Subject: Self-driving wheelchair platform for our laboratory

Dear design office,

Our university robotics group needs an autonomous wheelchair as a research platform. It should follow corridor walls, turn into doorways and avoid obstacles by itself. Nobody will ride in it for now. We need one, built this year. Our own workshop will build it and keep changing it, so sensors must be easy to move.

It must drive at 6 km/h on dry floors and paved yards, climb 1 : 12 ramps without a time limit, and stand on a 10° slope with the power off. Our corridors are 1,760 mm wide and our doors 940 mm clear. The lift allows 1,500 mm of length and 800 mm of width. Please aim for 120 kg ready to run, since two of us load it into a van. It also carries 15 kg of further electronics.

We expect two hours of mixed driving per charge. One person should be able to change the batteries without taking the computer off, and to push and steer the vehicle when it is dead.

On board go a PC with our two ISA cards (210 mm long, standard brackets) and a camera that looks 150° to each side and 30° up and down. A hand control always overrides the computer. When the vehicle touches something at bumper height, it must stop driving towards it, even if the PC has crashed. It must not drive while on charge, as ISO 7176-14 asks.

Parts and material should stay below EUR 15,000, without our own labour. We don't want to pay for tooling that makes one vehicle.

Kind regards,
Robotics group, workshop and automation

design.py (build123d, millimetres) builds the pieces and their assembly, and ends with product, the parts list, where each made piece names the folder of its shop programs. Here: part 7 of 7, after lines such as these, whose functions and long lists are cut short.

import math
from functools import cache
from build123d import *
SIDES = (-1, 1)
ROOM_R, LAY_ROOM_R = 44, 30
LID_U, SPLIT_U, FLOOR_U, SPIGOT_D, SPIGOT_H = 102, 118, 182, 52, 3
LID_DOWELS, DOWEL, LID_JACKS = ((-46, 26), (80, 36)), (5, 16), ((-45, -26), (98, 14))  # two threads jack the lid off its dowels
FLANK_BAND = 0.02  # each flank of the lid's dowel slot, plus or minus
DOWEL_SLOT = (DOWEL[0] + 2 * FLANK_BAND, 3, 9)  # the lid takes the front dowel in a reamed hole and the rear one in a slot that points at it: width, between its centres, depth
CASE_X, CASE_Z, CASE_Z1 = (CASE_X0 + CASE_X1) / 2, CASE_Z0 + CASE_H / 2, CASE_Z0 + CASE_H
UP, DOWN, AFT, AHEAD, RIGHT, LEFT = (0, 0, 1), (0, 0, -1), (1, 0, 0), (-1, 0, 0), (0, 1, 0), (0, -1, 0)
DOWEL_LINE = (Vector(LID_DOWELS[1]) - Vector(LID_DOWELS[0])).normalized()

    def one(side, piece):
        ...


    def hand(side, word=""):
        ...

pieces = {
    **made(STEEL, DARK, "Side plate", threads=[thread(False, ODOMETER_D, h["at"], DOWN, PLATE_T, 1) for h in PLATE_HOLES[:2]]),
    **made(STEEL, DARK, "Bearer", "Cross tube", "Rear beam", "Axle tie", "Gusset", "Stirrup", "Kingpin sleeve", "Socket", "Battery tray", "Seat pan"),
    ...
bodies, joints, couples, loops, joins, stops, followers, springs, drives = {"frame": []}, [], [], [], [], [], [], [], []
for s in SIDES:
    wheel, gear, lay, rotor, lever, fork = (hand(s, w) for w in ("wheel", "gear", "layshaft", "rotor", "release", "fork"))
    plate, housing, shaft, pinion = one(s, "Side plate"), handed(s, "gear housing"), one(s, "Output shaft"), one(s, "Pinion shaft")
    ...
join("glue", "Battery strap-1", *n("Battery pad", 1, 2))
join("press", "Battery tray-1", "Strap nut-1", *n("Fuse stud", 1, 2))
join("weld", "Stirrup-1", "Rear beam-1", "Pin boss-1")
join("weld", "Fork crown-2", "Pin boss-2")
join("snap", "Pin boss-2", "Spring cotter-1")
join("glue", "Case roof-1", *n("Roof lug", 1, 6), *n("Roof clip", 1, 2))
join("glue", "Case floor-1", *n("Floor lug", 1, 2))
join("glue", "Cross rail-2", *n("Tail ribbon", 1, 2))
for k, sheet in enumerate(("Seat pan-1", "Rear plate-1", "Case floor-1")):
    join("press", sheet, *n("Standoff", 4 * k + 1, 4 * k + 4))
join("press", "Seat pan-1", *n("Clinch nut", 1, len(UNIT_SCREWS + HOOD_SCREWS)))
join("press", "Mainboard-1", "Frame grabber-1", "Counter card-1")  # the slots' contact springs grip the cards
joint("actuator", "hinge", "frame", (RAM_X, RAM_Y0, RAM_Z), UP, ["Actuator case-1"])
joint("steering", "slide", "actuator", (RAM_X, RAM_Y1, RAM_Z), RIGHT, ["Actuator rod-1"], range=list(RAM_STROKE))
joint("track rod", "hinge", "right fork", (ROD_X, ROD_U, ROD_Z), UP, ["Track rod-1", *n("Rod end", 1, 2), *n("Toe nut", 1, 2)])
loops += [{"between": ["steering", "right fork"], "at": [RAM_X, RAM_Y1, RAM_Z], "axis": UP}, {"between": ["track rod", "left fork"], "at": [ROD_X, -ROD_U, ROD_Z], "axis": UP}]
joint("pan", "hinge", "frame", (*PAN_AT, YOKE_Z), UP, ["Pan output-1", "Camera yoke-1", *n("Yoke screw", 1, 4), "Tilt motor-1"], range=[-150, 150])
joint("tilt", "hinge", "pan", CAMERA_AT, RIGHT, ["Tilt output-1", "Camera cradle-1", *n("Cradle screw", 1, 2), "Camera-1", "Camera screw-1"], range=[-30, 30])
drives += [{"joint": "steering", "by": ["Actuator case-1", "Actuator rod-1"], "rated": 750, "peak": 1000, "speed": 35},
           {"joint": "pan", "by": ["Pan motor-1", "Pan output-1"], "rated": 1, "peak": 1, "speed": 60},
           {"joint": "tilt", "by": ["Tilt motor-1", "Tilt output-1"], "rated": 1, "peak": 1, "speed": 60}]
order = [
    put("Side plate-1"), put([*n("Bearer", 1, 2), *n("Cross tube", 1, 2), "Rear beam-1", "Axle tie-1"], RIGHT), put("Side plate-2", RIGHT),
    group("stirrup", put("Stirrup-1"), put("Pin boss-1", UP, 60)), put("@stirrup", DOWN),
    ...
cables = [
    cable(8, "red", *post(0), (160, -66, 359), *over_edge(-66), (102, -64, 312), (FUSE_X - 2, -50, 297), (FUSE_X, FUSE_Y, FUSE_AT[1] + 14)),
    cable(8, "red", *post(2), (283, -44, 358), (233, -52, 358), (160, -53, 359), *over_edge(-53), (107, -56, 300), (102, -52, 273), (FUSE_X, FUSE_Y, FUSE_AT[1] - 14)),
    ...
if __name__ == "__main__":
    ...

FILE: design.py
    def lid_tolerances(s):
        """The lid is measured from what locates it: its split face, the front dowel's hole and the slot."""
        spot = lambda p, depth: [round(p.X, 2), round(-s * p.Y, 2), SPLIT_U - depth]
        front, rear = (Vector(p) for p in LID_DOWELS)
        flanks = [spot(rear + DOWEL_LINE.cross(Vector(UP)) * k * DOWEL_SLOT[0] / 2, DOWEL_SLOT[2] / 2) for k in SIDES]
        return {"datums": [spot(Vector(0, ROOM_R), 0), spot(front, DOWEL_SLOT[2] / 2), flanks[0]], "features": [{"at": p, "place": FLANK_BAND} for p in flanks]}

    product = {
        "name": "Bremen Autonomous Wheelchair", "yearly": 1,
        "pieces": pieces, "bodies": bodies, "joins": joins, "joints": joints, "stops": stops, "loops": loops, "couples": couples, "followers": followers, "springs": springs,
        "drives": drives, "cables": cables, "order": order,
        "tolerances": {"Left gear lid": lid_tolerances(-1), "Right gear lid": lid_tolerances(1)},
        "rolls": {"along": AHEAD, "wheels": [[hand(s, wheel), one(s, tyre)] for wheel, tyre in (("wheel", "Drive tyre"), ("rear wheel", "Rear tyre")) for s in SIDES]},
        "tools": [{"on": "Deck-1", "at": [CASE_X, 0, CASE_Z], "payload_kg": 15}],
        "show": [{"move": {"pan": 100, "tilt": 20}, "seconds": 1}, {"move": {"pan": -100, "tilt": -20}, "seconds": 1.5}, {"move": {"roll": 900, "pan": 0, "tilt": 0}, "seconds": 2},
                 {"move": {"steering": 36}, "seconds": 1}, {"move": {"steering": -54}, "seconds": 1.5}, {"move": {"roll": 400, "steering": 0}, "seconds": 1.5}],
        "spec": {"size": [1340, 720, None], "grams": 120000, "volts": 24,
                 "loads": [{"joint": drive["joint"], "newtons" if drive["joint"] == "steering" else "newton_metres": drive["peak"]} for drive in drives[:3]]},
    }
